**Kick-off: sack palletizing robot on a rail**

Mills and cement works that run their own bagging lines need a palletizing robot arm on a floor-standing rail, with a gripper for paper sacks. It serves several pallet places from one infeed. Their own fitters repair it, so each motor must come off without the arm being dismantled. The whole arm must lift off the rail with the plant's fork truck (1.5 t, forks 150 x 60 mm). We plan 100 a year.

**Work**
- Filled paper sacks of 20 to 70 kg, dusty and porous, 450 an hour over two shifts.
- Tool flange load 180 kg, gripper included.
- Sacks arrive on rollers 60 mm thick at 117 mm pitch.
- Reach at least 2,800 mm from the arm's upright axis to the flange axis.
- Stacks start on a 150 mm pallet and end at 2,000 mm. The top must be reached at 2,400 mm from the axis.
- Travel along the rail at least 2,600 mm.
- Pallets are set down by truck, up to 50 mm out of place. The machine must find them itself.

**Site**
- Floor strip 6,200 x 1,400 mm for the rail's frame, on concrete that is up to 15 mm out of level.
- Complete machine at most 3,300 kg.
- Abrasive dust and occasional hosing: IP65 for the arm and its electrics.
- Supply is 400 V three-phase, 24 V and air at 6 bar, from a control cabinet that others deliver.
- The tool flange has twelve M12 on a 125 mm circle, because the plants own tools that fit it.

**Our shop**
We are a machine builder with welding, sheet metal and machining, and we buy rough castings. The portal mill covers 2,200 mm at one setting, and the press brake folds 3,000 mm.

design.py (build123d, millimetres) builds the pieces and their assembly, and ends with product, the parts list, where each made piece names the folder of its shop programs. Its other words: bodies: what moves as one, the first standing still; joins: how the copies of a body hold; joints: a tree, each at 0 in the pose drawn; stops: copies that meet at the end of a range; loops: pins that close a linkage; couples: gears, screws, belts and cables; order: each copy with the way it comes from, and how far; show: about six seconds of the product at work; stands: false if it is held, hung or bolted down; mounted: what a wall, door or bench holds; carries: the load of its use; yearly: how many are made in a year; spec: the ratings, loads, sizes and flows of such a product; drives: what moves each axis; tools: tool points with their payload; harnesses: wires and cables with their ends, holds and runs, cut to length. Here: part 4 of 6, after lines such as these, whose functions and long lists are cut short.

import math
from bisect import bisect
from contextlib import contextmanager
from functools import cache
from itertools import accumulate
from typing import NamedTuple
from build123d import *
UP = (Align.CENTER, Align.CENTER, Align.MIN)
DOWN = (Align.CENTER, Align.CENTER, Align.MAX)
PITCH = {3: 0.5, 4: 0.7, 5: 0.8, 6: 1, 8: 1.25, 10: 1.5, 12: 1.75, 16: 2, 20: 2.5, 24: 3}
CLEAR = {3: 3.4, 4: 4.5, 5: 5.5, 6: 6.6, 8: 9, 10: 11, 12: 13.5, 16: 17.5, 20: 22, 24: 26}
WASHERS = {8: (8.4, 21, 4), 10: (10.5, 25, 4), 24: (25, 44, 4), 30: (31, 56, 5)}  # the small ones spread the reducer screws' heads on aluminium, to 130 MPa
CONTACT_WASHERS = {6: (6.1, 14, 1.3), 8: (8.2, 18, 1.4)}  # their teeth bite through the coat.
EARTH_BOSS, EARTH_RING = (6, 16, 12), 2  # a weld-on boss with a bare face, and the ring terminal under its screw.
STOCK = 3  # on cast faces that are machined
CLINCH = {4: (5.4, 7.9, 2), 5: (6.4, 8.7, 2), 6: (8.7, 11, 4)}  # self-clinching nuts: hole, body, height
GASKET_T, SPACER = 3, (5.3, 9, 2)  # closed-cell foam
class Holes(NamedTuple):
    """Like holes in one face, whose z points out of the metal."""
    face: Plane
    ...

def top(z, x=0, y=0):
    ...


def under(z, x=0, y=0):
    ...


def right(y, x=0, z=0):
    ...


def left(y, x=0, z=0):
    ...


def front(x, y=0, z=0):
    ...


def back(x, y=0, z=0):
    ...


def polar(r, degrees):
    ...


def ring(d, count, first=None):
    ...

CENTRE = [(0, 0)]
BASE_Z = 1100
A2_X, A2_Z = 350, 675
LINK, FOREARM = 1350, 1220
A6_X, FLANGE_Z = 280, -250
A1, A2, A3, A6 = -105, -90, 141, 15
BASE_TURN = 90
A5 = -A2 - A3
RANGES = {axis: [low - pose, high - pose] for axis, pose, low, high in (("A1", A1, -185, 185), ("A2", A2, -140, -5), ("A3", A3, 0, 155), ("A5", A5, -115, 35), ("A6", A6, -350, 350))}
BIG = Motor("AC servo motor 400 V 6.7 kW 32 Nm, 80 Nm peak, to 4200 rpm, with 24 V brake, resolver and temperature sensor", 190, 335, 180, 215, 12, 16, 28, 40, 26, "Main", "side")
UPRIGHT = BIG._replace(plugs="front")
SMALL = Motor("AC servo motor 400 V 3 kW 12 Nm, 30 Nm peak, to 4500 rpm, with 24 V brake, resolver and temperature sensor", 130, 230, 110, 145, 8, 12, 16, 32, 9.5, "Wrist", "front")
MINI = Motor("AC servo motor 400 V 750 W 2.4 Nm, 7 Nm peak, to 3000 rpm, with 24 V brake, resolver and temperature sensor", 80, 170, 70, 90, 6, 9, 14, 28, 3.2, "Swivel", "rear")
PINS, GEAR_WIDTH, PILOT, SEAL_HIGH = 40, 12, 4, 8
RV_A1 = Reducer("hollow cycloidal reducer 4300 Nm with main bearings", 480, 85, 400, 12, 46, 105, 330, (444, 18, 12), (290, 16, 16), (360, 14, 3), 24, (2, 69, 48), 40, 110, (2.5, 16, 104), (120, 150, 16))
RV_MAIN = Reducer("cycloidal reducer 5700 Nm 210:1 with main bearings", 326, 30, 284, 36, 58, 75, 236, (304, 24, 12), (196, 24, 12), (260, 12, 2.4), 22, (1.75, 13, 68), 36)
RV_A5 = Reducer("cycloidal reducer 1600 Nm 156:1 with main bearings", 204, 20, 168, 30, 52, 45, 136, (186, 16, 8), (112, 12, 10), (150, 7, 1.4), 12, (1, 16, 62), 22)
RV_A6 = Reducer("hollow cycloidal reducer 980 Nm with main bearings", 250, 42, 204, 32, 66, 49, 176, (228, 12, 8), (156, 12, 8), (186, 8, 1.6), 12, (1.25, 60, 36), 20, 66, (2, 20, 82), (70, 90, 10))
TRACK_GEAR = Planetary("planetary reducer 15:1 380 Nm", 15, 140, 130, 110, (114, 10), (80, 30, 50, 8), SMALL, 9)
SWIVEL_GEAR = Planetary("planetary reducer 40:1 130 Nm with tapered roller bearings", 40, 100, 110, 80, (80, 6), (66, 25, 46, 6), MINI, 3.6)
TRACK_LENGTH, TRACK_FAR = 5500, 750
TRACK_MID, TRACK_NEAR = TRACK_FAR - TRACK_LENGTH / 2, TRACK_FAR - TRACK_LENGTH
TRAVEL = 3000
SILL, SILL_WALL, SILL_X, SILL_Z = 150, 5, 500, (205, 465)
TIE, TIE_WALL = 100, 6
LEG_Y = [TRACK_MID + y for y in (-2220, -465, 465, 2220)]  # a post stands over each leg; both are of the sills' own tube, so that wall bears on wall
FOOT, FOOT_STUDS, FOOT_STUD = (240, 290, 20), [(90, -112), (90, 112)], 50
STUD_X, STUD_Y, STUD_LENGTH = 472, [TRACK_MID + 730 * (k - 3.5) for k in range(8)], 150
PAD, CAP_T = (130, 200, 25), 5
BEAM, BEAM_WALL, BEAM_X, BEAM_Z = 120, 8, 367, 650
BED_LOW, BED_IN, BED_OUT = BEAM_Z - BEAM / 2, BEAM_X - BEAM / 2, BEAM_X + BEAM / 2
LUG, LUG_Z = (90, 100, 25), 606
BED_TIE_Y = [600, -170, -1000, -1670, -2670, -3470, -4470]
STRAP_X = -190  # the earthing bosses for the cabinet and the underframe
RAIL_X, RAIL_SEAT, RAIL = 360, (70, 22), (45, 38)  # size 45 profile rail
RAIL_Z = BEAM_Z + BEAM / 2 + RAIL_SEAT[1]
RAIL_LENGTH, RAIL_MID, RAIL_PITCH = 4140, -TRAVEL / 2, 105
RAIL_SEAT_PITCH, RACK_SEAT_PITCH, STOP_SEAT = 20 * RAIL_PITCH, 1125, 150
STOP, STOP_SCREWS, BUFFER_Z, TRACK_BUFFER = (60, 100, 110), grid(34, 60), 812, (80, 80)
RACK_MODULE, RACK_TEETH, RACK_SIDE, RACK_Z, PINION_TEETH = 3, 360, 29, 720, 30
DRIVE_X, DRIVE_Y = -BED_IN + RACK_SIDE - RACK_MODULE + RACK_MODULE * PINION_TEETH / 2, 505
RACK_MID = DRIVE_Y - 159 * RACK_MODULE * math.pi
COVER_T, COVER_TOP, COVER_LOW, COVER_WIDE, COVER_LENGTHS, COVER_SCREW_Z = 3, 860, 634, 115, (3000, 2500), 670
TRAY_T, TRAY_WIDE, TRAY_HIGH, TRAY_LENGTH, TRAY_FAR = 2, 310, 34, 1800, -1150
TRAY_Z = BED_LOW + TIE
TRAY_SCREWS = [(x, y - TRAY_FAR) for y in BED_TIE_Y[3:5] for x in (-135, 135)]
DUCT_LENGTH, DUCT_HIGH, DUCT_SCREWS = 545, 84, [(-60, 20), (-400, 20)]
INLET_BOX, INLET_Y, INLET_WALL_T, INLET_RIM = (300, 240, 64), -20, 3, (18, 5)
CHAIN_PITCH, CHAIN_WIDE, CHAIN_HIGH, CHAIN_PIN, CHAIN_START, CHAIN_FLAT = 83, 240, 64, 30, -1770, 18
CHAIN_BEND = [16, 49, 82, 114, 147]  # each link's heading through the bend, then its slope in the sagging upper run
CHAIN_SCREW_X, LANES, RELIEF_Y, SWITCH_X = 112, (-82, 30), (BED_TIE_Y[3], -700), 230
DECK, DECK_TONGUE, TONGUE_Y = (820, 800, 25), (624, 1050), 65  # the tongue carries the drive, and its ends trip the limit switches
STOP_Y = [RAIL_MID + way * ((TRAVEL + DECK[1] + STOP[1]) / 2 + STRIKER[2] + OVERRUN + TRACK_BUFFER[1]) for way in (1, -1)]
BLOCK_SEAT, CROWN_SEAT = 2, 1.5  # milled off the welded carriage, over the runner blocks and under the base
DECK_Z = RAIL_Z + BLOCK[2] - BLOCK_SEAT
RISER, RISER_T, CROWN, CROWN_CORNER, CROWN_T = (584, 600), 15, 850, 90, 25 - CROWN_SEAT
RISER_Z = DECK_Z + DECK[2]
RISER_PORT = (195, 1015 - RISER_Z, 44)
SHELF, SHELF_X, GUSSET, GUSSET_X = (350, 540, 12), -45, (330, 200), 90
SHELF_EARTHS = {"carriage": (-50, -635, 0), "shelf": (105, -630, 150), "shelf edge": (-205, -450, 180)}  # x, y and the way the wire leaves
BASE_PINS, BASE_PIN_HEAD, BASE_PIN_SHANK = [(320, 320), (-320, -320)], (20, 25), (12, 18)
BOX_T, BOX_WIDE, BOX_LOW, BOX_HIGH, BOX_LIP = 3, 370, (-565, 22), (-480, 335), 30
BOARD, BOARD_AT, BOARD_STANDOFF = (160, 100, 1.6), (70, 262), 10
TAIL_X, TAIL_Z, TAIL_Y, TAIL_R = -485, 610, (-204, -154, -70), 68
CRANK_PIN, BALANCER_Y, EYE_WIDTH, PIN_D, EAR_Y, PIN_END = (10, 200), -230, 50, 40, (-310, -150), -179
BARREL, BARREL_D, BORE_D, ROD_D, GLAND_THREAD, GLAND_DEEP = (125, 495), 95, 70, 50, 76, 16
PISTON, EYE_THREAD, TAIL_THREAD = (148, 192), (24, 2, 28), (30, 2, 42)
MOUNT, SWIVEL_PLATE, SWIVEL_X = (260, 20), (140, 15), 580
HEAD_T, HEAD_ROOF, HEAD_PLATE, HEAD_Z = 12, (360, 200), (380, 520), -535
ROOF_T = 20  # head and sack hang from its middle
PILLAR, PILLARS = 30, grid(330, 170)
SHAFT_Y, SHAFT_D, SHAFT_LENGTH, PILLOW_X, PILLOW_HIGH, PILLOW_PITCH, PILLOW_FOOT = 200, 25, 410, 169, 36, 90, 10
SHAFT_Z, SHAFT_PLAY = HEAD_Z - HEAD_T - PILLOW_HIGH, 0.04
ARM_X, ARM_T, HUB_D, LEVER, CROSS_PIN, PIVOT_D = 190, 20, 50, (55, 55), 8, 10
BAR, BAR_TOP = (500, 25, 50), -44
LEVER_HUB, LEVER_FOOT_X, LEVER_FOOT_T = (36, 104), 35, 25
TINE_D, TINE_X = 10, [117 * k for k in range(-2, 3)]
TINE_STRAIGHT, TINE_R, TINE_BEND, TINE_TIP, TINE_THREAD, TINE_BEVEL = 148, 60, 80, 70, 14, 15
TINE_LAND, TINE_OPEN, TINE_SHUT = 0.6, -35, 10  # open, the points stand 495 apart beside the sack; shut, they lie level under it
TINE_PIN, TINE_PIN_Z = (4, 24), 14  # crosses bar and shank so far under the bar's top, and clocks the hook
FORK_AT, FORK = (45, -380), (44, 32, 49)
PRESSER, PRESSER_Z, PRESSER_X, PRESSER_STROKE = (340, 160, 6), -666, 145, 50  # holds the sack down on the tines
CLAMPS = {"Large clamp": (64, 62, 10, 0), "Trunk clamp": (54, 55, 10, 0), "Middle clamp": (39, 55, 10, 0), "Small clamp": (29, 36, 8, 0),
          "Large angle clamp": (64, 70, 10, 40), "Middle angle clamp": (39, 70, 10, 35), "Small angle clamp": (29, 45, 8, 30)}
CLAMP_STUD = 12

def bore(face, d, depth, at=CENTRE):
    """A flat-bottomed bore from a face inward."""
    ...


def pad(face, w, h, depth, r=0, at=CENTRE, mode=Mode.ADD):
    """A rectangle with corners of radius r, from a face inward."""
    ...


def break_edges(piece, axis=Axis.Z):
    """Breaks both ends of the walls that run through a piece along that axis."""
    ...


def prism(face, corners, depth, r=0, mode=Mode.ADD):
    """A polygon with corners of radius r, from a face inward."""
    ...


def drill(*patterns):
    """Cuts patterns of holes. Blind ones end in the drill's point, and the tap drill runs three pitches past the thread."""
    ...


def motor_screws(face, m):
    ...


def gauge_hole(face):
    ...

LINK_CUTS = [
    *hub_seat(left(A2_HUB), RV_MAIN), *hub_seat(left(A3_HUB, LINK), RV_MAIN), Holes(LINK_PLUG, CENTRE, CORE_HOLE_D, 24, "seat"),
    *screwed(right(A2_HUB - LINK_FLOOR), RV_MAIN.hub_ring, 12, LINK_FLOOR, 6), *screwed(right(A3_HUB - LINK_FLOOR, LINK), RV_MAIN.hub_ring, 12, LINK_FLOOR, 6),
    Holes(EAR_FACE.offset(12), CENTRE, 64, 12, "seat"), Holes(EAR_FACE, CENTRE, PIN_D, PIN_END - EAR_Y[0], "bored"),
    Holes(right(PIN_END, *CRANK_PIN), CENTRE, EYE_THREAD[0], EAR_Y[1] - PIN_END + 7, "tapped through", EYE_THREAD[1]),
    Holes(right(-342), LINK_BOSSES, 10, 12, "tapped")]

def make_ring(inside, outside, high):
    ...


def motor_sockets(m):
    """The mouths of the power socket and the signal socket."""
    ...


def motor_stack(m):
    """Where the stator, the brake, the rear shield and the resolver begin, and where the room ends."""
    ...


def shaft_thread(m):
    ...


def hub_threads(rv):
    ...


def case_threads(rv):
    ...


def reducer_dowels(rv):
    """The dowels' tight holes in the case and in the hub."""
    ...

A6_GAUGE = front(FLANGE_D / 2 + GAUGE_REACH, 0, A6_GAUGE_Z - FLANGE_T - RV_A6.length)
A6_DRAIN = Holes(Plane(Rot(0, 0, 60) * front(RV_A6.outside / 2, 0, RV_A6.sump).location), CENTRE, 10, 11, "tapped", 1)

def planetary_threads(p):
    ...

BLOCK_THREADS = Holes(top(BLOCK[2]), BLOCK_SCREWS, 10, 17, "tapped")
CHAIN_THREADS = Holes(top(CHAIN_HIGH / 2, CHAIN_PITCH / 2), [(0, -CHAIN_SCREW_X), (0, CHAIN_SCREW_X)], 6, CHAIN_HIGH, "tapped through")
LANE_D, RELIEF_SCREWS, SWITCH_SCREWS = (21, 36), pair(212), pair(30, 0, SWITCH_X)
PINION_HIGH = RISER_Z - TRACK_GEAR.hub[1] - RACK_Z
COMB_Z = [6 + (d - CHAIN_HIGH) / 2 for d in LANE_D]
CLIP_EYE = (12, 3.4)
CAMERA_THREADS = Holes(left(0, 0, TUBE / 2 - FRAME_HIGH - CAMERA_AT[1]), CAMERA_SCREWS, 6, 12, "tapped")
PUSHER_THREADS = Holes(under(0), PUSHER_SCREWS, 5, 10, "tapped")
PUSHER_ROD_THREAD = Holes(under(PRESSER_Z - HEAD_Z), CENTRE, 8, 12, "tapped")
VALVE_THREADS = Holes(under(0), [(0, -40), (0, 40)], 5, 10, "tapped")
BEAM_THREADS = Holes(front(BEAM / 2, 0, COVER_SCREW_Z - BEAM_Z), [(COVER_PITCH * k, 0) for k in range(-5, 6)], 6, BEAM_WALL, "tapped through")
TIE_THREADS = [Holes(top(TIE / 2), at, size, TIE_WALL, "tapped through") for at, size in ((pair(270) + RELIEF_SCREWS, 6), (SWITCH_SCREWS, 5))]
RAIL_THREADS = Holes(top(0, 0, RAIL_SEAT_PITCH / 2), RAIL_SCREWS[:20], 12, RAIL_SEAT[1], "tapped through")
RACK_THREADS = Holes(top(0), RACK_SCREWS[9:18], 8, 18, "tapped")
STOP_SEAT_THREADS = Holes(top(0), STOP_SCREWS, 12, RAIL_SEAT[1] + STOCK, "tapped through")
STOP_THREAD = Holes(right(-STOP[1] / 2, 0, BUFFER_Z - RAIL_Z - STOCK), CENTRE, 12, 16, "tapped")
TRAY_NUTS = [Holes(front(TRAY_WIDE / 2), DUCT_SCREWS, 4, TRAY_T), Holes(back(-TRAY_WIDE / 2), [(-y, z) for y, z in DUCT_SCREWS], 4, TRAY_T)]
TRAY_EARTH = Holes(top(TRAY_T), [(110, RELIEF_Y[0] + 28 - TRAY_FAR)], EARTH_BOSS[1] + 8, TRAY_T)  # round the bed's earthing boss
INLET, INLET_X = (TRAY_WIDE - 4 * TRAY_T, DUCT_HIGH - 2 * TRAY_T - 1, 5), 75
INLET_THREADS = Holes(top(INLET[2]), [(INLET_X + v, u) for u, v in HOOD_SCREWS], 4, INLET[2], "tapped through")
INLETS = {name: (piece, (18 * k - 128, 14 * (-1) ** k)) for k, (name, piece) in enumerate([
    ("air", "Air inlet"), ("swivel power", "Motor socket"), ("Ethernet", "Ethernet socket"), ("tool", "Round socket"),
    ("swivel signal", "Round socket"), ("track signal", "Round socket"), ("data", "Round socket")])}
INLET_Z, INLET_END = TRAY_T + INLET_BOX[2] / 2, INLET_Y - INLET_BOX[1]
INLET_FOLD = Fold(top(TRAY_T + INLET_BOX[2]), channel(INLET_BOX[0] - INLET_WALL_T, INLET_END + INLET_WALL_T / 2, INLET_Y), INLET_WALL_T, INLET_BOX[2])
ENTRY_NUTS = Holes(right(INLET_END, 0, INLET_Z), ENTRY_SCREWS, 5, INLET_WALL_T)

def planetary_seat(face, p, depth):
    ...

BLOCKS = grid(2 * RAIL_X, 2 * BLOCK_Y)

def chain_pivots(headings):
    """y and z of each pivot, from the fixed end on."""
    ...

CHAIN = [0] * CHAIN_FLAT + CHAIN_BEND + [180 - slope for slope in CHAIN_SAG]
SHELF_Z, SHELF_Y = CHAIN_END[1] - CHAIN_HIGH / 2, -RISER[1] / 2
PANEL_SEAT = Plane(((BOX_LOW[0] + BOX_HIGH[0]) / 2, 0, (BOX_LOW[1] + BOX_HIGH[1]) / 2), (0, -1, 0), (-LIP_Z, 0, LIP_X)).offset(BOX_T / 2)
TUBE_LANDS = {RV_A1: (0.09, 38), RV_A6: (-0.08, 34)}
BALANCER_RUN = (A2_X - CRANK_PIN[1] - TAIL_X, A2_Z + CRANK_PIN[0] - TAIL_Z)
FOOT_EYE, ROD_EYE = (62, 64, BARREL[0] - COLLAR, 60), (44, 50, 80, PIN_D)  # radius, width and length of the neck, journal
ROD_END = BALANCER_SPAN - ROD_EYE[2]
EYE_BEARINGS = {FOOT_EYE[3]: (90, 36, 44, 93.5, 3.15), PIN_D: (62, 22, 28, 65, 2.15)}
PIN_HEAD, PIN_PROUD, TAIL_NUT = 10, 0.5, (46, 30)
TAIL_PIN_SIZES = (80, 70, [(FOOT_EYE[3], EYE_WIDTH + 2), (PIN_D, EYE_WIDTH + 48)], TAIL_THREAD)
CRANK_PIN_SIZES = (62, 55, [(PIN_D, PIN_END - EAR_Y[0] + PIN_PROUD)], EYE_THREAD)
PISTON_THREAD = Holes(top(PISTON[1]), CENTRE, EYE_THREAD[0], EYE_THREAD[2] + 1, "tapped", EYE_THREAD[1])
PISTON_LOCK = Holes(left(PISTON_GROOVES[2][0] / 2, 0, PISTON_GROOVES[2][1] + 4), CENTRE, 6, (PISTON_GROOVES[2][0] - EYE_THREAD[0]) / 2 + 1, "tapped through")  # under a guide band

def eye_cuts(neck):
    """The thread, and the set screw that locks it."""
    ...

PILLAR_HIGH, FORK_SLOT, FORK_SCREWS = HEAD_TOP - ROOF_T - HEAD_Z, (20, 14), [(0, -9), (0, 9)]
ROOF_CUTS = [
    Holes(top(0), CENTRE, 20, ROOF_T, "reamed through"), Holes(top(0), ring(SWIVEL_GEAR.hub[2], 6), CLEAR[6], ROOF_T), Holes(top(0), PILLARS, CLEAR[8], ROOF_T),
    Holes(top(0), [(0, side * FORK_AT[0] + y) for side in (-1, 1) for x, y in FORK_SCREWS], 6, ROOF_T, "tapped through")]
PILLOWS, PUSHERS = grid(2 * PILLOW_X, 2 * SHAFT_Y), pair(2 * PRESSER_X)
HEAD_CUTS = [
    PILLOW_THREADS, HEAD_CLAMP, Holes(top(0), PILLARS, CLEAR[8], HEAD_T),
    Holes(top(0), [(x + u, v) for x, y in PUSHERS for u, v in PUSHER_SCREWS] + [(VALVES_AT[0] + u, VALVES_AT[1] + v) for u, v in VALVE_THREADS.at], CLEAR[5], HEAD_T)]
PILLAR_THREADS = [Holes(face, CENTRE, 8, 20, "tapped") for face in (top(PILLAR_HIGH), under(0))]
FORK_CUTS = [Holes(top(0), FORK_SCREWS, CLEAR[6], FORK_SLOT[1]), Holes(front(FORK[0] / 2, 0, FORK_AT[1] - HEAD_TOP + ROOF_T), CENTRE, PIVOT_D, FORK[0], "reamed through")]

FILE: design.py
SHAFT_HOLES = Holes(right(-SHAFT_D / 2), [(0, z) for z in (-ARM_X, ARM_X)], CROSS_PIN, SHAFT_D, "reamed through")
HUB_CUTS = [Holes(top(ARM_T / 2), CENTRE, SHAFT_D, ARM_T, "reamed through"), Holes(back(-HUB_D / 2), CENTRE, CROSS_PIN, HUB_D + 6, "reamed through")]
LEVER_EYE = Holes(top(ARM_T / 2), [LEVER], PIVOT_D, ARM_T, "reamed through")
LEVER_BORE, HUB_SEAT = Holes(top(LEVER_HUB[1]), CENTRE, SHAFT_D, LEVER_HUB[1], "reamed through"), LEVER_HUB[0] + 0.2
BAR_CUTS = [Holes(top(0), [(x, 0) for x in TINE_X], TINE_D + 0.1, BAR[2]), Holes(right(-BAR[1] / 2, 0, -TINE_PIN_Z), [(x, 0) for x in TINE_X], TINE_PIN[0], BAR[1])]
TINE_PROUD = TINE_THREAD - 2
TINE_LEAN = TINE_STRAIGHT + TINE_R * math.tan(math.radians(TINE_BEND / 2)), TINE_TIP + TINE_R * math.tan(math.radians(TINE_BEND / 2))  # each leg, to where they cross


@cache
def make_head_roof():
    with BuildPart() as plate:
        pad(top(0), *HEAD_ROOF, ROOF_T, 3)
        break_edges(plate)
        drill(*ROOF_CUTS)
    return plate.part


@cache
def make_head_plate():
    with BuildPart() as plate:
        pad(top(0), *HEAD_PLATE, HEAD_T, 8)
        pad(top(0), 70, 220, HEAD_T, 10, [(0, side * HEAD_PLATE[1] / 2) for side in (-1, 1)], Mode.SUBTRACT)  # the levers swing here
        break_edges(plate)
        pad(top(0), 150, 150, HEAD_T, 20, mode=Mode.SUBTRACT)
        with Locations(*PUSHERS):
            Hole(10)
        drill(*HEAD_CUTS)
    return plate.part


@cache
def make_pillar():
    with BuildPart() as pillar:
        Box(PILLAR, PILLAR, PILLAR_HIGH, align=UP)
        drill(*PILLAR_THREADS)
    return pillar.part


@cache
def make_cylinder_fork():
    with BuildPart() as fork:
        Box(*FORK, align=DOWN)
        pad(under(-FORK[2]), FORK_SLOT[0], FORK[1], FORK[2] - FORK_SLOT[1], mode=Mode.SUBTRACT)
        drill(*FORK_CUTS)
    return fork.part


@cache
def make_tine_shaft():
    with BuildPart() as shaft:
        Cylinder((SHAFT_D - SHAFT_PLAY) / 2, SHAFT_LENGTH)
        chamfer(shaft.edges().filter_by(GeomType.CIRCLE), 1)
        drill(SHAFT_HOLES)
    return shaft.part


@cache
def make_lever():
    """x points away from the head's middle and y up, as in the rake arm. Its ring is open below, over the middle tine's nut."""
    reach, angle = math.hypot(*LEVER), math.degrees(math.atan2(LEVER[1], LEVER[0]))
    with BuildPart() as lever:
        with BuildSketch() as plan:
            Circle(HUB_D / 2)
            with Locations((LEVER[0] / 2, LEVER[1] / 2)):
                SlotCenterToCenter(reach, 22, rotation=angle)
            fillet([v for v in plan.vertices() if 1 < v.Y < HUB_D / 2], 40)
            Circle(HUB_SEAT / 2, mode=Mode.SUBTRACT)
            with Locations((0, -12)):
                Rectangle(HUB_D, HUB_D, align=(Align.CENTER, Align.MAX), mode=Mode.SUBTRACT)
        extrude(amount=ARM_T / 2, both=True)
        drill(LEVER_EYE)
    return lever.part


@cache
def make_lever_hub():
    return make_ring(SHAFT_D, *LEVER_HUB)


@cache
def make_lever_foot():
    r, bar = HUB_D / 2, BAR[1] / 2
    with BuildPart() as foot:
        with BuildSketch():
            Polygon((-r, -6), (-bar, BAR_TOP), (bar, BAR_TOP), (r, -6), align=None)
            Circle(HUB_SEAT / 2, mode=Mode.SUBTRACT)
        extrude(amount=LEVER_FOOT_T / 2, both=True)
    return foot.part


@cache
def make_rake_arm():
    r, bar = HUB_D / 2, BAR[1] / 2
    with BuildPart() as arm:
        with BuildSketch():
            with BuildLine():
                ThreePointArc((r, 0), (0, r), (-r, 0))
                Polyline((-r, 0), (-r, -10), (-bar, BAR_TOP), (bar, BAR_TOP), (bar, BAR_TOP - BAR[2]), (r, BAR_TOP - BAR[2]), (r, 0))
            make_face()
        extrude(amount=ARM_T / 2, both=True)
        drill(*HUB_CUTS)
    return arm.part


@cache
def make_tine_bar():
    with BuildPart() as bar:
        Box(*BAR, align=DOWN)
        drill(*BAR_CUTS)
    return bar.part


@cache
def make_tine():
    """Lies flat, with its point at the origin toward +x."""
    knee = Vector(-TINE_LEAN[1], 0)
    with BuildPart() as tine:
        with BuildLine() as path:
            FilletPolyline((0, 0), knee, knee + Vector(*polar(TINE_LEAN[0], 180 - TINE_BEND)), radius=TINE_R)
        with BuildSketch(Plane.YZ):
            Circle(TINE_D / 2)
        sweep(path=path.line)
        run = TINE_D / math.tan(math.radians(TINE_BEVEL))
        for side in (1, -1):
            prism(right(-TINE_D, 0, side * TINE_LAND / 2), [(0, 0), (0, side * TINE_D), (-run, side * TINE_D)][::side], 2 * TINE_D, mode=Mode.SUBTRACT)
        pin = knee + Vector(*polar(TINE_LEAN[0] - TINE_PROUD - TINE_PIN_Z, 180 - TINE_BEND))
        bore(Plane(pin, z_dir=(*polar(1, 90 - TINE_BEND), 0)).offset(TINE_D), TINE_PIN[0], 2 * TINE_D)
    return tine.part


@cache
def make_presser_plate():
    with BuildPart() as plate:
        pad(top(0), *PRESSER, 25)
        break_edges(plate)
        with Locations(*PUSHERS):
            Hole(CLEAR[8] / 2)
    return plate.part


# ---------------------------------------------------------------- Pieces
ORANGE, BLACK, GREY, PALE, SILVER = "#e2571d paint", "#26282a paint", "#7d8381 paint", "#c4c5b0 paint", "#b4b4b0 paint"
STEEL, STRONG, SHEET, TEMPERED = "mild steel S235", "structural steel S355", "steel DC01", "alloy steel 42CrMo4"
IRON, ALLOY, CAST_ALLOY = "ductile iron", "aluminium 6061-T6", "aluminium A356"
PIECES = {name: {"folder": name.lower().replace(" ", "_"), "material": material, "finish": finish} for material, finish, names in [
    (STEEL, GREY, ["Sill", "Sill cap", "Post", "Leg", "Sill tie", "Levelling pad", "Bed beam", "Beam cap", "Bed tie", "Rail seat", "Rack seat", "Stop seat", "Stop post"]),
    (STRONG, GREY, ["Foot plate", "Lug"]),
    (SHEET, GREY, ["Far cover", "Near cover", "Duct hood"]),
    (SHEET, PALE, ["Chain tray", "Inlet plate"]),
    (STRONG, PALE, ["Deck", "Crown plate"]),
    (STEEL, PALE, ["Riser end", "Riser side", "Chain shelf", "Gusset", "Striker plate"]),
    (IRON, BLACK, ["Base"]),
    (IRON, ORANGE, ["Column", "Link arm"]),
    (CAST_ALLOY, ORANGE, ["Forearm", "Wrist housing"]),
    ("aluminium 5052-H32", ORANGE, ["Tip cover"]),
    (SHEET, BLACK, ["Box wrap", "Box side", "Box panel", "Converter lid", "Throat plate", "Tail cover"]),
    (STEEL, BLACK, ["Conduit guide", "Clamp plate"]),
    ("foam", "black rubber", ["Tip gasket", "Panel gasket", "Lid gasket"]),  # closed-cell EPDM
    ("FR4", "green plastic", ["Converter board"]),
    (STRONG, "blackened steel", ["A1 cable tube", "A6 cable tube", "Foot bush", "Eye bush"]),
    (STRONG, BLACK, ["Barrel", "Manifold", "Manifold saddle", "Foot eye", "Rod eye", "Dog keeper"]),
    ("steel C45", "blackened steel", ["Barrel cap"]),
    (IRON, "blackened steel", ["Gland", "Piston"]),
    (TEMPERED, "blackened steel", ["Tool flange", "Tail pin", "Crank pin", "Tine shaft", "Stop dog"]),
    (TEMPERED, "chrome", ["Piston rod"]),
    (STEEL, SILVER, ["Frame rail", "Camera rail", "Rail cap", "Frame post", "Frame tie", "Stay", "Mount plate", "Swivel plate", "Clamp bridge", "Clamp pad"]),
    (ALLOY, "aluminium", ["Head roof", "Head plate", "Pillar", "Cylinder fork", "Presser plate"]),
    (STEEL, "zinc steel", ["Lever", "Rake arm", "Tine bar"]),
    ("stainless steel 420", "stainless steel", ["Tine"]),
    (STRONG, "zinc steel", ["Lever hub", "Lever foot"]),
    (SHEET, PALE, ["Inlet wall", "Inlet rim", "Inlet lid"]),
    ("foam", "black rubber", ["Inlet gasket"])] for name in names}


def threads(*patterns):
    return [{"male": False, "d": h.d, "pitch": h.pitch, "from": place.position, "to": (place * Pos(0, 0, -h.depth)).position} for h in patterns for place in h.places()]


def thread(male, d, pitch, z0, z1):
    return [{"male": male, "d": d, "pitch": pitch, "from": [0, 0, z0], "to": [0, 0, z1]}]


def stud(d, length=CLAMP_STUD, pitch=0):
    return thread(True, d, pitch or PITCH[d], 0, -length)


for name, planned in {
    "Barrel": thread(False, GLAND_THREAD, 2, BARREL[0], BARREL[0] + GLAND_DEEP) + thread(False, GLAND_THREAD, 2, BARREL[1], BARREL[1] - GLAND_DEEP),
    "Barrel cap": thread(True, GLAND_THREAD, 2, BARREL[0], BARREL[0] + GLAND_DEEP) + thread(True, *EYE_THREAD[:2], FOOT_EYE[2], FOOT_EYE[2] - EYE_THREAD[2]),
    "Gland": thread(True, GLAND_THREAD, 2, BARREL[1], BARREL[1] - GLAND_DEEP),
    "Piston": threads(PISTON_THREAD, PISTON_LOCK),
    "Piston rod": thread(True, *EYE_THREAD[:2], PISTON[1], PISTON[1] - EYE_THREAD[2]) + thread(True, *EYE_THREAD[:2], ROD_END, ROD_END + EYE_THREAD[2]),
    "Foot eye": threads(*eye_cuts(FOOT_EYE[2])), "Rod eye": threads(*eye_cuts(ROD_EYE[2])),
    **{pin: thread(True, *size[:2], -steps[-1][1], -steps[-1][1] - size[2]) for pin, (*_, steps, size) in (("Tail pin", TAIL_PIN_SIZES), ("Crank pin", CRANK_PIN_SIZES))},
    "Link arm": threads(*(h for h in LINK_CUTS if h.fine == EYE_THREAD[1])),
}.items():
    PIECES[name]["threads"] = planned


def buy(name, sold_as, grams, material="steel", finish=None, **more):
    PIECES[name] = {"bought": sold_as, "grams": round(grams, 1), "material": material, "finish": finish or material, **more}


PIECES.update({name: {"bought": standard} for name, standard in {
    "Base bolt": "ISO4017 M24x60", "Levelling stud": f"ROD M24x{STUD_LENGTH}", "Foot stud": f"ROD M24x{FOOT_STUD}", "Nut M24": "ISO4032 M24", "Jam nut M24": "ISO4035 M24",
    "Tine nut": "ISO7040 M10", "Washer M6": "ISO7089 M6", "Washer M24": "ISO7089 M24", "Flange pin": "ISO2338 10x30", "Reducer dowel": "ISO2338 6x16",
    "Set screw": "ISO4026 M6x8", "Gland O-ring": "ORING 64x3.5", "Port O-ring": "ORING 12x2", **{f"Clinch nut M{d}": f"CLINCH M{d}" for d in CLINCH}}.items()})
buy("Base pin", "locating pin DIN 6321 B 20 x 25", 72)
buy("Flatted pin", "flatted locating pin DIN 6321 C 20 x 25", 63)
buy("Fork pin", "half-length grooved pin ISO 8745 10 x 45", 27)  # the three grooved pins are drawn without their ridges
buy("Clevis pin", "centre-grooved pin ISO 8742 10 x 40", 24)
buy("Cross pin", "grooved pin ISO 8740 8 x 50", 19)
buy("Tine pin", "spring pin ISO 8752 4 x 24", 1.4)
buy("Tail nut", "all-metal lock nut ISO 10513 M30 x 2", 250, threads=thread(False, *TAIL_THREAD[:2], 0, TAIL_NUT[1]))
buy("Tail washer", "hardened washer EN 14399-6 M30", 66)
buy("Nut cap", "push-on cap for an M30 nut", 25, "PA6", "black plastic")
buy("Socket nut", "counter nut M20 x 1", 6, "brass", "nickel", threads=thread(False, 20, 1, 0, 5))
buy("Gasket spacer", "spacer ring 5.3 x 9 x 2", 0.7, "brass")
for d, grams in ((8, 9), (10, 13)):
    buy(f"Thick washer M{d}", f"hardened washer DIN 7349 M{d}", grams)
buy("Piston seal", "polyurethane piston U-ring 70 x 60 x 7.3, 400 bar", 7, "TPU", "blue plastic")
buy("Rod seal", "polyurethane rod U-ring 50 x 60 x 7.3, 400 bar", 6, "TPU", "blue plastic")
buy("Rod wiper", "polyurethane wiper 50 x 58 x 5", 3, "TPU", "blue plastic")
buy("Piston guide", "PTFE-bronze guide tape 9.7 x 1.5, cut for a 70 bore", 9, "PTFE", "brown plastic", flexible=True)
buy("Rod guide", "PTFE-bronze guide tape 9.7 x 1.5, cut for a 50 rod", 7, "PTFE", "brown plastic", flexible=True)
buy("Back-up ring", "slit back-up ring 70 x 64.6 x 1.4", 2, "PTFE", "white plastic", flexible=True)
buy("Rod bellows", "rod bellows 50 x 95, 260 stroke", 70, "rubber NBR", "black rubber")
for name, journal, grams in (("Foot", FOOT_EYE[3], 1000), ("Eye", PIN_D, 310)):
    buy(f"{name} bearing", f"sealed maintenance-free spherical plain bearing GE {journal}", grams)
    buy(f"{name} circlip", f"retaining clip (circlip) DIN 472 {EYE_BEARINGS[journal][0]}", grams / 32, "spring steel", "blackened steel", flexible=True)
MOTOR_CASES = {UPRIGHT: "A1 motor case", BIG: "Main motor case", SMALL: "Wrist motor case", MINI: "Swivel motor case"}
for m, case in MOTOR_CASES.items():
    buy(case, m.name, 260 * m.kg, "aluminium", BLACK)
    for part, share, material in (("stator", 400, "copper"), ("rotor", 230, "steel"), ("brake", 90, "steel"), ("resolver", 10, "copper"), ("bearing", 5, "steel")):
        buy(f"{m.size} motor {part}", m.name, share * m.kg, material)
    PIECES[f"{m.size} motor rotor"]["threads"] = threads(shaft_thread(m))
    buy(f"{m.size} motor O-ring", m.name, 3, "rubber NBR", "black rubber")
REDUCERS = {RV_A1: "A1", RV_MAIN: "Main", RV_A5: "A5", RV_A6: "A6"}
for rv, (carrier, *inside) in {RV_A1: (38000, 1350, 12000, 2200, 4400), RV_MAIN: (22000, 1450, 7000, 1300), RV_A5: (5600, 340, 1270, 300), RV_A6: (6500, 230, 1800, 320, 1600)}.items():
    size = REDUCERS[rv]
    buy(f"{size} reducer carrier", rv.name, carrier, finish="blackened steel", threads=threads(hub_threads(rv)))
    for part, grams in zip(("crank", "cycloid disc", "output bearing", "centre gear"), inside):
        buy(f"{size} {part}", rv.name, grams)
    if rv.ball:
        buy(f"{size} gear ball bearing", rv.name, {RV_A1: 600, RV_A6: 140}[rv])  # 61824 and 61814, each drawn as one ring
    buy(f"{size} lip seal", rv.name, rv.hub / 3, "rubber FKM", "black rubber")
    buy(f"{size} reducer O-ring", rv.name, 7, "rubber NBR", "black rubber")
for axis, rv, case, pinion in (("A1", RV_A1, 37000, 240), ("A2", RV_MAIN, 12300, 280), ("A3", RV_MAIN, 12200, 1150), ("A5", RV_A5, 3650, 155), ("A6", RV_A6, 6300, 200)):
    buy(f"{axis} reducer case", rv.name, case, finish=ORANGE, threads=threads(*{"A2": [case_threads(rv)], "A5": [case_threads(rv)], "A6": [gauge_hole(A6_GAUGE), A6_DRAIN]}.get(axis, [])))
    buy(f"{axis} input gear", rv.name, pinion)
for size, p in (("Track", TRACK_GEAR), ("Swivel", SWIVEL_GEAR)):
    buy(f"{size} gearbox case", p.name, 560 * p.kg, finish="aluminium", threads=threads(motor_screws(top(p.length), p.motor)))
    buy(f"{size} gearbox output", p.name, 380 * p.kg, threads=threads(planetary_threads(p)))
    buy(f"{size} gearbox sun", p.name, 55 * p.kg)
for name, (inside, high, size, tilt) in CLAMPS.items():
    buy(name, f"hinged conduit clamp {inside}" + ", angled" * bool(tilt), 0.8 * inside, "PA6-GF30", "black plastic", threads=stud(size))
GUIDE, RACK_SET, CHAIN_NAME = "profile rail guide 45 with ball runner blocks", "rack and pinion set, module 3", "closed energy chain 56 x 208, radius 150"
TINE_CYLINDER, SHORT_CYLINDER = "compact pneumatic cylinder 80 x 60, 6 bar, with eye and clevis", "compact pneumatic cylinder 40 x 50, 6 bar"
# Its inserts: 9 contacts for 690 V 40 A, 9 for 500 V 16 A, 12 for 250 V 10 A, and an earth bar with screen clamps on the leading PE contact
CONNECTOR = "modular heavy-duty connector 24B 690 V 40 A with gasket"
SLIP_RING = "slip ring with rotary air union, 30 ways: 500 V 5 A, screened signals and Ethernet; one air way, 10 bar"
buy("Rail", GUIDE, 43000)
buy("Runner block", GUIDE, 2700, threads=threads(BLOCK_THREADS))
buy("Rack", RACK_SET, 19400, finish="blackened steel")
buy("Track pinion", RACK_SET, 2700)
buy("Track buffer", "cellular polyurethane buffer 80 x 80 M12, 700 J", 400, "TPU", "black rubber", threads=stud(12))
buy("Limit switch", "inductive limit switch 24 V, normally closed, range 8 mm", 120, "PBT-GF30", "black plastic")
buy("Chain link", CHAIN_NAME, 290, "PA6-GF30", "#3a3836 plastic")
buy("Chain end link", CHAIN_NAME, 340, "PA6-GF30", "#3a3836 plastic", threads=threads(CHAIN_THREADS))
buy("Chain pivots", CHAIN_NAME, 20, "acetal (POM)", "#e3b80f plastic")
buy("Chain comb", CHAIN_NAME, 130, "PA6-GF30", "#3a3836 plastic")
buy("Strain relief", "split strain relief clamp for two bundles", 300, "PA6-GF30", "black plastic")
buy("Cable entry", "split cable entry frame with gasket and slit grommets, IP65", 190, "PA6-GF30", "black plastic")
buy("Earthing boss", "weld-on earthing boss M6, 16 x 12", 16, "stainless steel 304", "stainless steel", threads=thread(False, 6, 1, EARTH_BOSS[2], 0))
for d, grams in ((6, 1.3), (8, 2.2)):
    buy(f"Contact washer M{d}", f"toothed contact washer M{d}", grams, "spring steel", "zinc steel")
buy("Cable clip", "P-clip 5, for an M5 screw", 1, "PA6-GF30", "black plastic")
buy("Riser grommet", "rubber grommet 44", 15, "rubber EPDM", "black rubber")
buy("Throat grommet", "split rubber grommet 80 for conduit 40", 25, "rubber EPDM", "black rubber")
buy("Edge trim", "clip-on edge trim for 2 mm sheet", 7, "rubber EPDM", "black rubber")
buy("Power socket", CONNECTOR, 260, "aluminium")
buy("Power plug", CONNECTOR, 420, "aluminium")
buy("Round socket", "M23 panel socket, 12 poles, 160 V 8 A, with O-ring", 60, "brass", "nickel", threads=stud(20, 10, 1))
buy("Motor socket", "M23 power panel socket, 5 poles and PE, 630 V 28 A, with O-ring", 70, "brass", "nickel", threads=stud(20, 10, 1))
buy("Ethernet socket", "screened M12 X-coded panel feed-through, Cat6A, with O-ring", 50, "brass", "nickel", threads=stud(20, 10, 1))
buy("Air inlet", "push-in bulkhead union for 10 mm hose", 50, "brass", "nickel", threads=stud(20, 10, 1))
buy("Blanking cap", "blanking cap M20 x 1 with O-ring", 14, "PA6", "white plastic", threads=stud(20, 10, 1))
buy("Standoff", "male-female standoff M3 x 10", 2, "brass", threads=stud(3, BOX_T) + thread(False, 3, 0.5, BOARD_STANDOFF, BOARD_STANDOFF - 7))
buy("Stop buffer", "polyurethane buffer 34 x 22 M8", 35, "TPU", "white plastic", threads=stud(8))
buy("Dog buffer", "polyurethane buffer 40 x 40 M8", 75, "TPU", "white plastic", threads=stud(8))
buy("Zeroing cartridge", "gauge cartridge M8 with cap", 25, finish="white plastic", threads=stud(8))
buy("Oil plug", "magnetic taper screw plug M10 x 1 with sealing coat", 5, threads=stud(10, 9, 1))
buy("Drain plug", "magnetic taper screw plug M16 x 1.5 with sealing coat", 13, threads=stud(16, 10, 1.5))
buy("Bursting plug", "bursting disc plug M10 x 1, 350 bar, with sealing ring", 20, threads=stud(10, 9, 1))
buy("Filling coupling", "test coupling M10 x 1, 400 bar, with check valve, sealing ring and cap", 60, threads=stud(10, 9, 1))
buy("Core plug", "ribbed rubber plug 56", 16, "rubber NBR", "black rubber")
buy("Tip plug", "blind rubber grommet 80", 55, "rubber EPDM", "black rubber")
buy("A1 tube seal", "radial shaft seal DIN 3760 105 x 130 x 12", 75, "rubber FKM", "black rubber")
buy("A6 tube seal", "radial shaft seal DIN 3760 65 x 85 x 10", 35, "rubber FKM", "black rubber")
buy("Accumulator", "diaphragm accumulator 1 l, 350 bar, nitrogen at 130 bar, with sealing ring", 4800, finish=BLACK, threads=stud(16, pitch=1.5))
buy("Gauge", "pressure gauge 63, 400 bar, with sealing ring", 200, "stainless steel 304", "stainless steel", threads=stud(10, 9, 1))
buy("Camera", "3D camera 24 V 40 W with Ethernet", 2900, "aluminium", SILVER, threads=threads(CAMERA_THREADS))
buy("Tine cylinder", TINE_CYLINDER, 1550, "aluminium")
buy("Tine piston", TINE_CYLINDER, 720, finish="chrome")
buy("Pusher cylinder", SHORT_CYLINDER, 540, "aluminium", threads=threads(PUSHER_THREADS))
buy("Pusher piston", SHORT_CYLINDER, 340, finish="chrome", threads=threads(PUSHER_ROD_THREAD))
buy("Valve terminal", "valve terminal, three bistable 5/2 valves, one behind a regulator set to 1.5 bar; IO-Link, 24 V 6 W, with three sensor inputs, pressure sensor, check valve, throttles and silencers",
    800, "aluminium", threads=threads(VALVE_THREADS))

buy("Pillow block", "pillow block ball bearing 25, centre height 36", 250, finish="blackened steel")
buy("Cylinder sensor", "magnetic cylinder position sensor 64 mm, 24 V, with slot clamp and lead", 20, "PA6-GF30", "black plastic")
buy("Slip ring stator", SLIP_RING, 1100, "aluminium", BLACK)
buy("Slip ring rotor", SLIP_RING, 350, "aluminium")

# ---------------------------------------------------------------- Where each copy goes, in the order of assembly
WORLD = Location()
BASE = Pos(0, 0, BASE_Z) * Rot(0, 0, BASE_TURN)
COLUMN = BASE * Rot(0, 0, A1)
LINK_ARM = COLUMN * Pos(A2_X, 0, A2_Z) * Rot(0, A2, 0)
FORE = LINK_ARM * Pos(LINK, 0, 0) * Rot(0, A3, 0)
WRIST = FORE * Pos(FOREARM, 0, 0) * Rot(0, A5, 0)
TOOL = WRIST * Pos(A6_X, 0, FLANGE_Z) * Rot(0, 0, A6)
HEAD = TOOL * Pos(SWIVEL_X, 0, 0)
BALANCER = COLUMN * Pos(TAIL_X, BALANCER_Y, TAIL_Z) * Rot(0, math.degrees(math.atan2(*BALANCER_RUN)), 0)
PANEL = BASE * PANEL_SEAT.offset(SPACER[2]).location
TRAY = Pos(0, TRAY_FAR, TRAY_Z)
ABOVE, BELOW = (0, 0, 1), (0, 0, -1)

# Screws are class 10.9, and 12.9 at the reducers; they and all studs go in with thread locker.
# A drive's rating is its motor's torque times the ratio at 85% (80% with a spur stage), or the reducer's own rating where that is less.
PLACES, BODIES, STEPS = {}, {"bed": []}, [[]]
JOINS, JOINTS, COUPLES, LOOPS, STOPS, DRIVES = [], [], [], [], [], []
HOLDS, MOTORS, SOCKETS, EARTHS = {}, {}, {}, {}


def spot(frame, x=0, y=0, z=0):
    return list((frame * Pos(x, y, z)).position)


def heading(frame, x=0, y=0, z=1):
    return [round(v, 6) for v in (Vector(spot(frame, x, y, z)) - frame.position).normalized()]


def copies(piece, body, places):
    """Names the next copies of a piece, on that body."""
    known = PLACES.setdefault(piece, [])
    names = [f"{piece}-{len(known) + k + 1}" for k in range(len(places))]
    known += places
    BODIES.setdefault(body, []).extend(names)
    return names


def step(names, way=None, travel=150, **how):
    first = not STEPS[-1]
    STEPS[-1].append({"put": names, **({} if first else how or {"from": list(way), "travel": travel})})
    return names


def put(piece, body, places, way=None, travel=150, then=()):
    """Fits copies of a piece from one way, or else each along its own z; then: the further moves that lead out."""
    places = places if isinstance(places, list) else [places]
    names, ways = copies(piece, body, places), {}
    for name, place in zip(names, places):
        ways.setdefault(tuple(way or heading(place)), []).append(name)
    for way, alike in ways.items():
        step(alike, way, travel, **({"path": [[travel * v for v in way], *then]} if then else {}))
    return names


@contextmanager
def aside(name, way=None, travel=300, **how):
    """What is put inside is built as a group, and then fitted."""
    STEPS.append([])
    yield
    steps = STEPS.pop()
    STEPS[-1].append({"group": name, "steps": steps})
    step(["@" + name], way, travel, **how)


def screws(body, frame, holes, grip, length, across=None, sunk=0, then=()):
    """Socket screws through grip into these tapped holes; under an overhang they are brought in from both sides, along across."""
    name, places = f"Screw M{holes.d}x{length}", [f * p for f in (frame if isinstance(frame, list) else [frame]) for p in holes.places(grip)]
    PIECES[name] = {"bought": f"ISO4762 M{holes.d}x{length}"}
    if not across:
        return put(name, body, places, travel=length + sunk + 5, then=then)
    middle = sum(place.position.dot(Vector(across)) for place in places) / len(places)
    for side in (-1, 1):
        half = [place for place in places if side * (place.position.dot(Vector(across)) - middle + 1) > 0]
        if half:
            step(copies(name, body, half), path=[[(length + 25) * v for v in heading(half[0])], [250 * side * v for v in across]])


def washers(body, frame, holes, grip):
    """Thick washers for the screws of these tapped holes; gives the grip with them."""
    put(f"Thick washer M{holes.d}", body, [frame * p for p in holes.places(grip)], travel=20)
    return grip + WASHERS[holes.d][2]


def contact_washers(body, frames, holes, grip):
    """Bonds a coated sheet to what it is screwed to; gives the grip with them."""
    put(f"Contact washer M{holes.d}", body, [frame * p for frame in frames for p in holes.places(grip)], travel=10)
    return grip + CONTACT_WASHERS[holes.d][2]


def earthing_boss(name, body, part, place):
    """Its wire leaves along x."""
    join(put("Earthing boss", body, place, travel=20), [part])
    EARTHS[name] = (body, place * Pos(0, 0, EARTH_BOSS[2]))


def earth_screws(*names, then=()):
    """Each goes through a ring terminal; the cabinet's waits for its bond on a washer."""
    for name in names:
        body, place = EARTHS[name]
        if name == "cabinet":
            put("Washer M6", body, place, travel=10)
        HOLDS[f"{name} earth"], = screws(body, place, Holes(top(0), CENTRE, 6, 0), 1.6 if name == "cabinet" else EARTH_RING, 10, then=then)


def clinch_nuts(body, frame, sheet, *patterns):
    """Presses them into the back of the sheet."""
    for h in patterns:
        join(put(f"Clinch nut M{h.d}", body, [frame * p * Rot(180, 0, 0) for p in h.places(-h.depth)], travel=10), sheet, "press")


def gasket(piece, body, seat, spacers):
    put(piece, body, seat, travel=40)
    put("Gasket spacer", body, [seat * Pos(x, y) for x, y in spacers], travel=10)


def join(some, others, how="weld"):
    JOINS.extend([a, b, how] for a in some for b in others)


def joint(name, on, moves, frame, kind="hinge", **more):
    JOINTS.append({"name": name, "type": kind, "on": on, "moves": moves, "at": spot(frame), "axis": heading(frame), **more})


def follow(name, drive, ratio, follower, driver):
    COUPLES.append({"follows": name, "drive": drive, "ratio": ratio, "between": [follower, driver], "unit": True})


def clamp(name, kind, body, place, turn=0, way_in=()):
    """Screws in a conduit clamp, and lists it as a hold."""
    place, (inside, high, size, tilt) = place * Rot(0, 0, turn), CLAMPS[kind]
    copy, = step(copies(kind, body, [place]), path=[[(CLAMP_STUD + 8) * v for v in heading(place)], *way_in])
    HOLDS[name] = {"by": copy, "at": spot(place, z=high), "along": heading(place * Rot(0, 90 - tilt, 0))}


def fit_motor(axis, m, body, seat, turn, rotor, rated, peak, speed, pinion=False):
    """The motor on its seat, with its rotor clocked like the input gear; an overhung pinion is screwed to its shaft first."""
    place, (stator, brake, shield, resolver, end) = seat * Rot(0, 0, turn), motor_stack(m)
    unit = copies(MOTOR_CASES[m], body, [place]) + copies(f"{m.size} motor rotor", f"{axis} rotor", [rotor])
    DRIVES.append({"joint": axis, "by": unit[:], "rated": rated, "peak": peak, "speed": speed, "brake": True})
    for part, heights in (("stator", [0]), ("brake", [brake]), ("resolver", [resolver]), ("bearing", [2, shield]), ("O-ring", [1.2 - PILOT])):
        unit += copies(f"{m.size} motor {part}", body, [place * Pos(0, 0, z) for z in heights])
    if pinion:
        with aside(f"{axis} motor with pinion", heading(seat), 220):
            step(unit)
            step([f"{axis} input gear-1"], heading(seat, z=-1), 50)
            screws(f"{axis} rotor", rotor, shaft_thread(m), 3, 16)
    else:
        step(unit, heading(seat), 220)
    screws(body, seat, motor_screws(Plane.XY, m), m.flange, {12: 35, 8: 25, 6: 20}[m.screw])
    MOTORS[axis] = (unit[0], [place * mouth.location for mouth in motor_sockets(m)])


def turns(axis, ratio):
    return sorted(ratio * limit for limit in RANGES[axis])


def fit_reducer(axis, rv, host, seat, other, hub, motor_seat, sense, side):
    """The case lies on the host's seat and the carrier on the other link; sense is -1 where the case is what moves. Gives the pinion's place."""
    size, e = REDUCERS[rv], rv.pins[2]
    x, y, z = heading(seat.inverse() * hub, 1, 0, 0)
    turn = math.degrees(math.atan2(y, x))
    carried = seat * Rot(0, 0, turn)
    pinion = seat * Pos((seat.inverse() * motor_seat).position) * Rot(0, 0, rv.ratio * turn)
    case, carrier, gear_in = unit = [
        *copies(f"{axis} reducer case", host, [seat]), *copies(f"{size} reducer carrier", other, [carried]), *copies(f"{axis} input gear", f"{axis} rotor", [pinion])]
    unit += copies(f"{size} output bearing", host, [seat * Pos(0, 0, z) for z in (rv.discs_bottom - rv.bearing, rv.discs_top)])
    unit += copies(f"{size} lip seal", host, [seat * Pos(0, 0, 8 - rv.length)]) + copies(f"{size} reducer O-ring", host, [seat * Pos(0, 0, 5)])
    joint(f"{axis} rotor", host, f"{axis} rotor", pinion)
    if rv.spur:
        wheel = f"{axis} centre gear"
        for body, z in zip((other, host), rv.ball_z):
            unit += copies(f"{size} gear ball bearing", body, [seat * Pos(0, 0, z)])
        unit += copies(wheel, wheel, [seat * Rot(0, 0, rv.sun_ratio * turn)])
        joint(wheel, host, wheel, seat, range=turns(axis, sense * rv.sun_ratio))
        follow(wheel, axis, sense * rv.sun_ratio, unit[-1], carrier)
        follow(f"{axis} rotor", wheel, rv.ratio / rv.sun_ratio, gear_in, unit[-1])
        unit.remove(gear_in)
        sun = unit[-1]
    else:
        wheel, sun = f"{axis} rotor", gear_in
        follow(f"{axis} rotor", axis, sense * rv.ratio, gear_in, carrier)
    for k, at in enumerate(ring(2 * rv.crank_r, 3, 0)):
        crank, place = f"{axis} crank {k + 1}", carried * Pos(*at) * Rot(0, 0, -PINS * turn)
        unit += copies(f"{size} crank", crank, [place])
        joint(crank, other, crank, place, range=turns(axis, -sense * PINS))
        follow(crank, wheel, -PINS / rv.sun_ratio, unit[-1], sun)
    last_crank = unit[-1]
    for k, z in enumerate((rv.discs_bottom + 0.5, rv.discs_top - 0.5 - rv.disc)):
        disc = f"{axis} disc {k + 1}"
        unit += copies(f"{size} cycloid disc", disc, [carried * Pos(*polar(e, 180 * k - PINS * turn), z) * Rot(0, 0, 180 * k)])
        joint(disc, crank, disc, place * Pos(*polar(e, 180 * k)), range=turns(axis, sense * PINS))
        follow(disc, crank, -1, unit[-1], last_crank)
    with aside(f"{axis} reducer", heading(seat, z=side), 260):
        step(unit)
        for hole, body, place, part in zip(reducer_dowels(rv), (host, other), (seat, carried), (case, carrier)):
            join(put("Reducer dowel", body, place * hole.places(-hole.depth)[0], travel=20), [part], "press")
        if rv.bore:  # the tube goes in on the bench, where the carrier's back is free
            tube = put(f"{axis} cable tube", other, carried * Pos(0, 0, -rv.length), heading(seat, z=-1), 200)
            join(tube, [carrier], "press" if TUBE_LANDS[rv][0] > 0 else "glue")
    return pinion


def fit_planetary(axis, p, host, seat, moves):
    """The gearbox on its seat; its output belongs to the body that it moves."""
    size = axis.capitalize()
    unit = copies(f"{size} gearbox case", host, [seat]) + copies(f"{size} gearbox output", moves, [seat]) + copies(f"{size} gearbox sun", f"{axis} rotor", [seat])
    step(unit, ABOVE, 60)
    screws(host, seat, planetary_seat(Plane.XY, p, 0)[1], 12, {10: 35, 6: 25}[p.screws[1]], heading(seat, 0, 1, 0))
    joint(f"{axis} rotor", host, f"{axis} rotor", seat)
    return unit


def build_underframe():
    sides = [Pos(0, TRACK_MID, 0) * Rot(0, 0, turn) * Pos(0, -TRACK_MID, 0) for turn in (0, 180)]
    feet = [side * Pos(SILL_X, y, 0) for side in sides for y in LEG_Y]
    plates = put("Foot plate", "bed", feet)
    below = put("Leg", "bed", [foot * Pos(0, 0, FOOT[2]) for foot in feet])
    JOINS.extend([plate, leg, "weld"] for plate, leg in zip(plates, below))
    for z in SILL_Z:
        sills = put("Sill", "bed", [side * Pos(SILL_X, TRACK_MID, z) for side in sides])
        ties = put("Sill tie", "bed", [Pos(0, y, z) for y in LEG_Y])
        join(ties, sills)
        piece, along = ("Post", LEG_Y) if z == SILL_Z[0] else ("Levelling pad", STUD_Y)
        above = put(piece, "bed", [side * Pos(SILL_X, y, z + SILL / 2) for side in sides for y in along])
        for k, (sill, side) in enumerate(zip(sills, sides)):
            caps = put("Sill cap", "bed", [side * face.location for face in (left(TRACK_FAR, SILL_X, z), right(TRACK_NEAR, SILL_X, z))])
            join([*caps, *(name for row in (below, above) for name in row[k * len(row) // 2:(k + 1) * len(row) // 2])], [sill])
        below = above
    earthing_boss("underframe", "bed", ties[2], Pos(STRAP_X, LEG_Y[2] + 25, SILL_Z[1] + TIE / 2) * Rot(0, 0, -90))
    anchors = [foot * Pos(*at) for foot in feet for at in FOOT_STUDS]
    put("Foot stud", "bed", [anchor * Pos(0, 0, FOOT_STUD) for anchor in anchors], travel=30)  # resin anchors, drawn only above the floor
    put("Nut M24", "bed", [anchor * Pos(0, 0, FOOT[2]) for anchor in anchors], travel=40)
    studs = [side * Pos(STUD_X, y, 0) for side in sides for y in STUD_Y]
    put("Levelling stud", "bed", [s * Pos(0, 0, SILL_Z[1] + SILL / 2 + 1 + STUD_LENGTH) for s in studs])
    put("Jam nut M24", "bed", [s * Pos(0, 0, SILL_Z[1] + SILL / 2 + PAD[2]) for s in studs])
    put("Nut M24", "bed", [s * Pos(0, 0, LUG_Z - 21.5) for s in studs])
    with aside("bed frame", ABOVE):
        beams = put("Bed beam", "bed", [side * Pos(BEAM_X, TRACK_MID, BEAM_Z) for side in sides])
        ties = put("Bed tie", "bed", [Pos(0, y, BED_LOW + TIE / 2) for y in BED_TIE_Y])
        join(ties, beams)
        earthing_boss("cabinet", "bed", ties[2], Pos(STRAP_X, BED_TIE_Y[2], TRAY_Z))
        earthing_boss("bed", "bed", ties[3], TRAY * TRAY_EARTH.places(-TRAY_T)[0] * Rot(0, 0, 90))
        earthing_boss("tie", "bed", ties[3], PLACES["Bed tie"][3] * left(TIE / 2, STRAP_X).location * Rot(0, 0, 90))
        join(put("Rack seat", "bed", [Pos(-BED_IN, RACK_MID + RACK_SEAT_PITCH * k, RACK_Z) for k in (-1, 0, 1)]), beams[1:])
        for beam, side, x in zip(beams, sides, (RAIL_X, -RAIL_X)):
            join(put("Lug", "bed", [side * Pos(STUD_X, y, LUG_Z) for y in STUD_Y]), [beam])
            join(put("Rail seat", "bed", [Pos(x, RAIL_MID + way * RAIL_SEAT_PITCH / 2, RAIL_Z) for way in (1, -1)]), [beam])
            join(put("Stop seat", "bed", [Pos(x, y, RAIL_Z + STOCK) * Rot(0, 0, 180 * (y < 0)) for y in STOP_Y]), [beam])
            join(put("Beam cap", "bed", [side * face.location for face in (left(TRACK_FAR, BEAM_X, BEAM_Z), right(TRACK_NEAR, BEAM_X, BEAM_Z))]), [beam])
    put("Nut M24", "bed", [s * Pos(0, 0, LUG_Z + LUG[2]) for s in studs])


def build_carriage():
    put("Rail", "bed", [Pos(x, RAIL_MID, RAIL_Z) for x in (RAIL_X, -RAIL_X)])
    screws("bed", PLACES["Rail seat"], RAIL_THREADS, 21, 40)
    put("Runner block", "carriage", [Pos(x, y, RAIL_Z) for x, y in BLOCKS], (0, 1, 0), 1100)
    posts = PLACES["Stop seat"]
    put("Stop post", "bed", posts)
    screws("bed", posts, STOP_SEAT_THREADS, STOP[2], 130)
    put("Track buffer", "bed", [post * STOP_THREAD.places()[0] for post in posts], travel=20)
    rack = put("Rack", "bed", Pos(-BED_IN, RACK_MID, RACK_Z))
    screws("bed", PLACES["Rack seat"], RACK_THREADS, 20, 35)
    with aside("carriage frame", ABOVE):
        deck = put("Deck", "carriage", Pos(0, 0, DECK_Z))
        strikers = put("Striker plate", "carriage", [Rot(0, 0, turn) * left(DECK[1] / 2, x, BUFFER_Z).location for turn in (0, 180) for x in (-RAIL_X, RAIL_X)])
        ends = put("Riser end", "carriage", [Rot(0, 0, turn) * right(RISER_T + SHELF_Y, 0, RISER_Z).location for turn in (0, 180)], ABOVE)
        walls = put("Riser side", "carriage", [Rot(0, 0, turn) * front(RISER[0] / 2 - RISER_T, 0, RISER_Z).location for turn in (0, 180)])
        gussets = put("Gusset", "carriage", [back(x, SHELF_Y, SHELF_Z - SHELF[2]).location for x in (-GUSSET_X, GUSSET_X)], (0, -1, 0))
        shelf = put("Chain shelf", "carriage", Pos(0, SHELF_Y, SHELF_Z))
        crown = put("Crown plate", "carriage", BASE * Pos(0, 0, -CROWN_T))
        for some, others in ((ends + walls, deck + crown), (strikers, deck), (walls, ends), (gussets + shelf, ends[:1]), (gussets, shelf)):
            join(some, others)
        for name, (x, y, turn) in SHELF_EARTHS.items():
            earthing_boss(name, "carriage", *shelf, Pos(x, y, SHELF_Z) * Rot(0, 0, turn))
    screws("carriage", PLACES["Runner block"], BLOCK_THREADS, DECK[2] - BLOCK_SEAT, 35, (1, 0, 0))
    put("Riser grommet", "carriage", [end * Pos(*RISER_PORT[:2], RISER_T) for end in PLACES["Riser end"]], travel=30)
    for pin, (x, y) in zip(("Base pin", "Flatted pin"), BASE_PINS):
        join(put(pin, "carriage", BASE * Pos(x, y, 0) * Rot(0, 0, 45)), crown, "press")
    joint("track", "bed", "carriage", left(0, 0, DECK_Z).location, "slide", range=[-TRAVEL, 0])
    seat = Pos(DRIVE_X, DRIVE_Y, RISER_Z)
    with aside("track drive", ABOVE):
        case, output, sun = fit_planetary("track", TRACK_GEAR, "carriage", seat, "track pinion")
        pinion = put("Track pinion", "track pinion", Pos(DRIVE_X, DRIVE_Y, RACK_Z), BELOW)
        screws("track pinion", seat, planetary_threads(TRACK_GEAR), PINION_HIGH - 10, 80)
    fit_motor("track", SMALL, "carriage", seat * Pos(0, 0, TRACK_GEAR.length), 0, seat * Pos(0, 0, TRACK_GEAR.length), 3400, 8000, 1000)
    joint("track pinion", "carriage", "track pinion", seat)
    follow("track pinion", "track", 360 / (math.pi * RACK_MODULE * PINION_TEETH), *pinion, *rack)
    follow("track rotor", "track pinion", TRACK_GEAR.ratio, sun, output)
    switches = [Pos(0, y, BED_LOW + TIE / 2) for y in (BED_TIE_Y[0], BED_TIE_Y[5])]
    put("Limit switch", "bed", [tie * Pos(SWITCH_X, 0, TIE / 2) * Rot(0, 0, turn) for tie, turn in zip(switches, (0, 180))], travel=3)
    screws("bed", switches, TIE_THREADS[1], 8, 16)
    for k in (2, 3, 5):
        place = Pos(SWITCH_SCREWS[1][0], BED_TIE_Y[k - 1], TRAY_Z)
        HOLDS[f"tie {k}"] = {"by": put("Cable clip", "bed", place, (0, -1, 0), 60)[0], "at": spot(place, CLIP_EYE[0], 0, CLIP_EYE[1]), "along": [0, 1, 0]}
        screws("bed", place, Holes(top(0), CENTRE, 5, 0), 2, 10, (0, -1, 0))


def build_chain():
    trays = [TRAY * Pos(0, -k * TRAY_LENGTH, 0) for k in range(2)]
    inlet = TRAY * left(INLET_Y, 0, INLET_Z).location
    with aside("inlet tray", ABOVE, 20):
        tray = put("Chain tray", "bed", TRAY)
        clinch_nuts("bed", TRAY, tray, *TRAY_NUTS)
        plate = put("Inlet plate", "bed", inlet, ABOVE)
        with aside("inlet wall with nuts", ABOVE, 90):
            wall = put("Inlet wall", "bed", TRAY)
            clinch_nuts("bed", TRAY, wall, ENTRY_NUTS)
        rim = put("Inlet rim", "bed", TRAY * INLET_FOLD.face.location * Pos(0, (INLET_Y + INLET_END) / 2), travel=30)
        join(plate + wall, tray + rim)
        join(plate, wall)
    put("Chain tray", "bed", trays[1], (0, -1, 0), 100)
    join(put("Edge trim", "bed", TRAY * Pos((TRAY_WIDE - TRAY_T) / 2, -DUCT_LENGTH - 55, TRAY_HIGH), travel=20), tray, "clamp")
    fixing = "bed", trays, Holes(top(0), TRAY_SCREWS, 6, 0)
    screws(*fixing, contact_washers(*fixing, TRAY_T), 10)
    put("Power socket", "bed", inlet * Pos(INLET_X, 0, INLET[2]) * Rot(0, 0, 90), travel=30)
    screws("bed", inlet, INLET_THREADS, 4, 8)
    for name, (piece, at) in INLETS.items():
        place = inlet * Pos(*at, INLET[2])
        SOCKETS[name] = (*put(piece, "bed", place, travel=20), place)
    put("Socket nut", "bed", [inlet * under(0, *at).location for _, at in INLETS.values()], travel=60, then=[[30, 0, 0], [0, 0, 175]])
    rolling = range(CHAIN_FLAT, CHAIN_FLAT + len(CHAIN_BEND) + TRAVEL // (2 * CHAIN_PITCH))
    bodies = [f"chain {k}" if k in rolling else "bed" if k < CHAIN_FLAT else "carriage" for k in range(len(CHAIN))]
    places = [Pos(0, y, z) * Rot(-a, 0, 0) * Rot(0, 0, -90) for (y, z), a in zip(chain_pivots(CHAIN), CHAIN)]
    comb = places[rolling.stop] * Pos(CHAIN_PITCH / 2, 0)
    for k, (body, place) in enumerate(zip(bodies, places)):  # each link's side plates are sprung open over the last one's
        link = copies("Chain link" if 0 < k < len(CHAIN) - 1 else "Chain end link", body, [place]) + copies("Chain pivots", body, [place])
        step(link + copies("Chain comb", body, [comb] * (k == rolling.stop)), in_place="opened")
    for k in rolling:
        bent = CHAIN[k] - CHAIN[k - 1]
        joint(bodies[k], bodies[k - 1], bodies[k], places[k] * Rot(90, 0, 0), range=[-5 * (k > CHAIN_FLAT) - bent, 38 - bent], limp=True)
    LOOPS.append({"between": [bodies[rolling[-1]], "carriage"], "at": spot(places[rolling.stop]), "axis": [1, 0, 0]})
    HOLDS.update({f"chain {lane}": {"by": "Chain comb-1", "at": spot(comb, 0, y, z), "along": [0, -1, 0]} for lane, y, z in zip(("tool", "arm"), LANES, COMB_Z)})
    screws("bed", places[0], CHAIN_THREADS._replace(face=under(-CHAIN_HIGH / 2, CHAIN_PITCH / 2)), TRAY_T, 20)
    screws("carriage", places[-1], CHAIN_THREADS, SHELF[2], 25)
    for turn, x in ((0, BED_OUT), (180, -BED_OUT)):
        for piece, y in (("Far cover", TRACK_FAR - COVER_LENGTHS[0] / 2), ("Near cover", TRACK_NEAR + COVER_LENGTHS[1] / 2)):
            step(copies(piece, "bed", [Pos(x, y, COVER_SCREW_Z) * Rot(0, 0, turn)]), path=[[0, 0, 80], [x, 0, 0]])
    put("Washer M6", "bed", [beam * p for beam in PLACES["Bed beam"] for p in BEAM_THREADS.places(COVER_T)], travel=10)
    screws("bed", PLACES["Bed beam"], BEAM_THREADS, COVER_T + 1.6, 12)
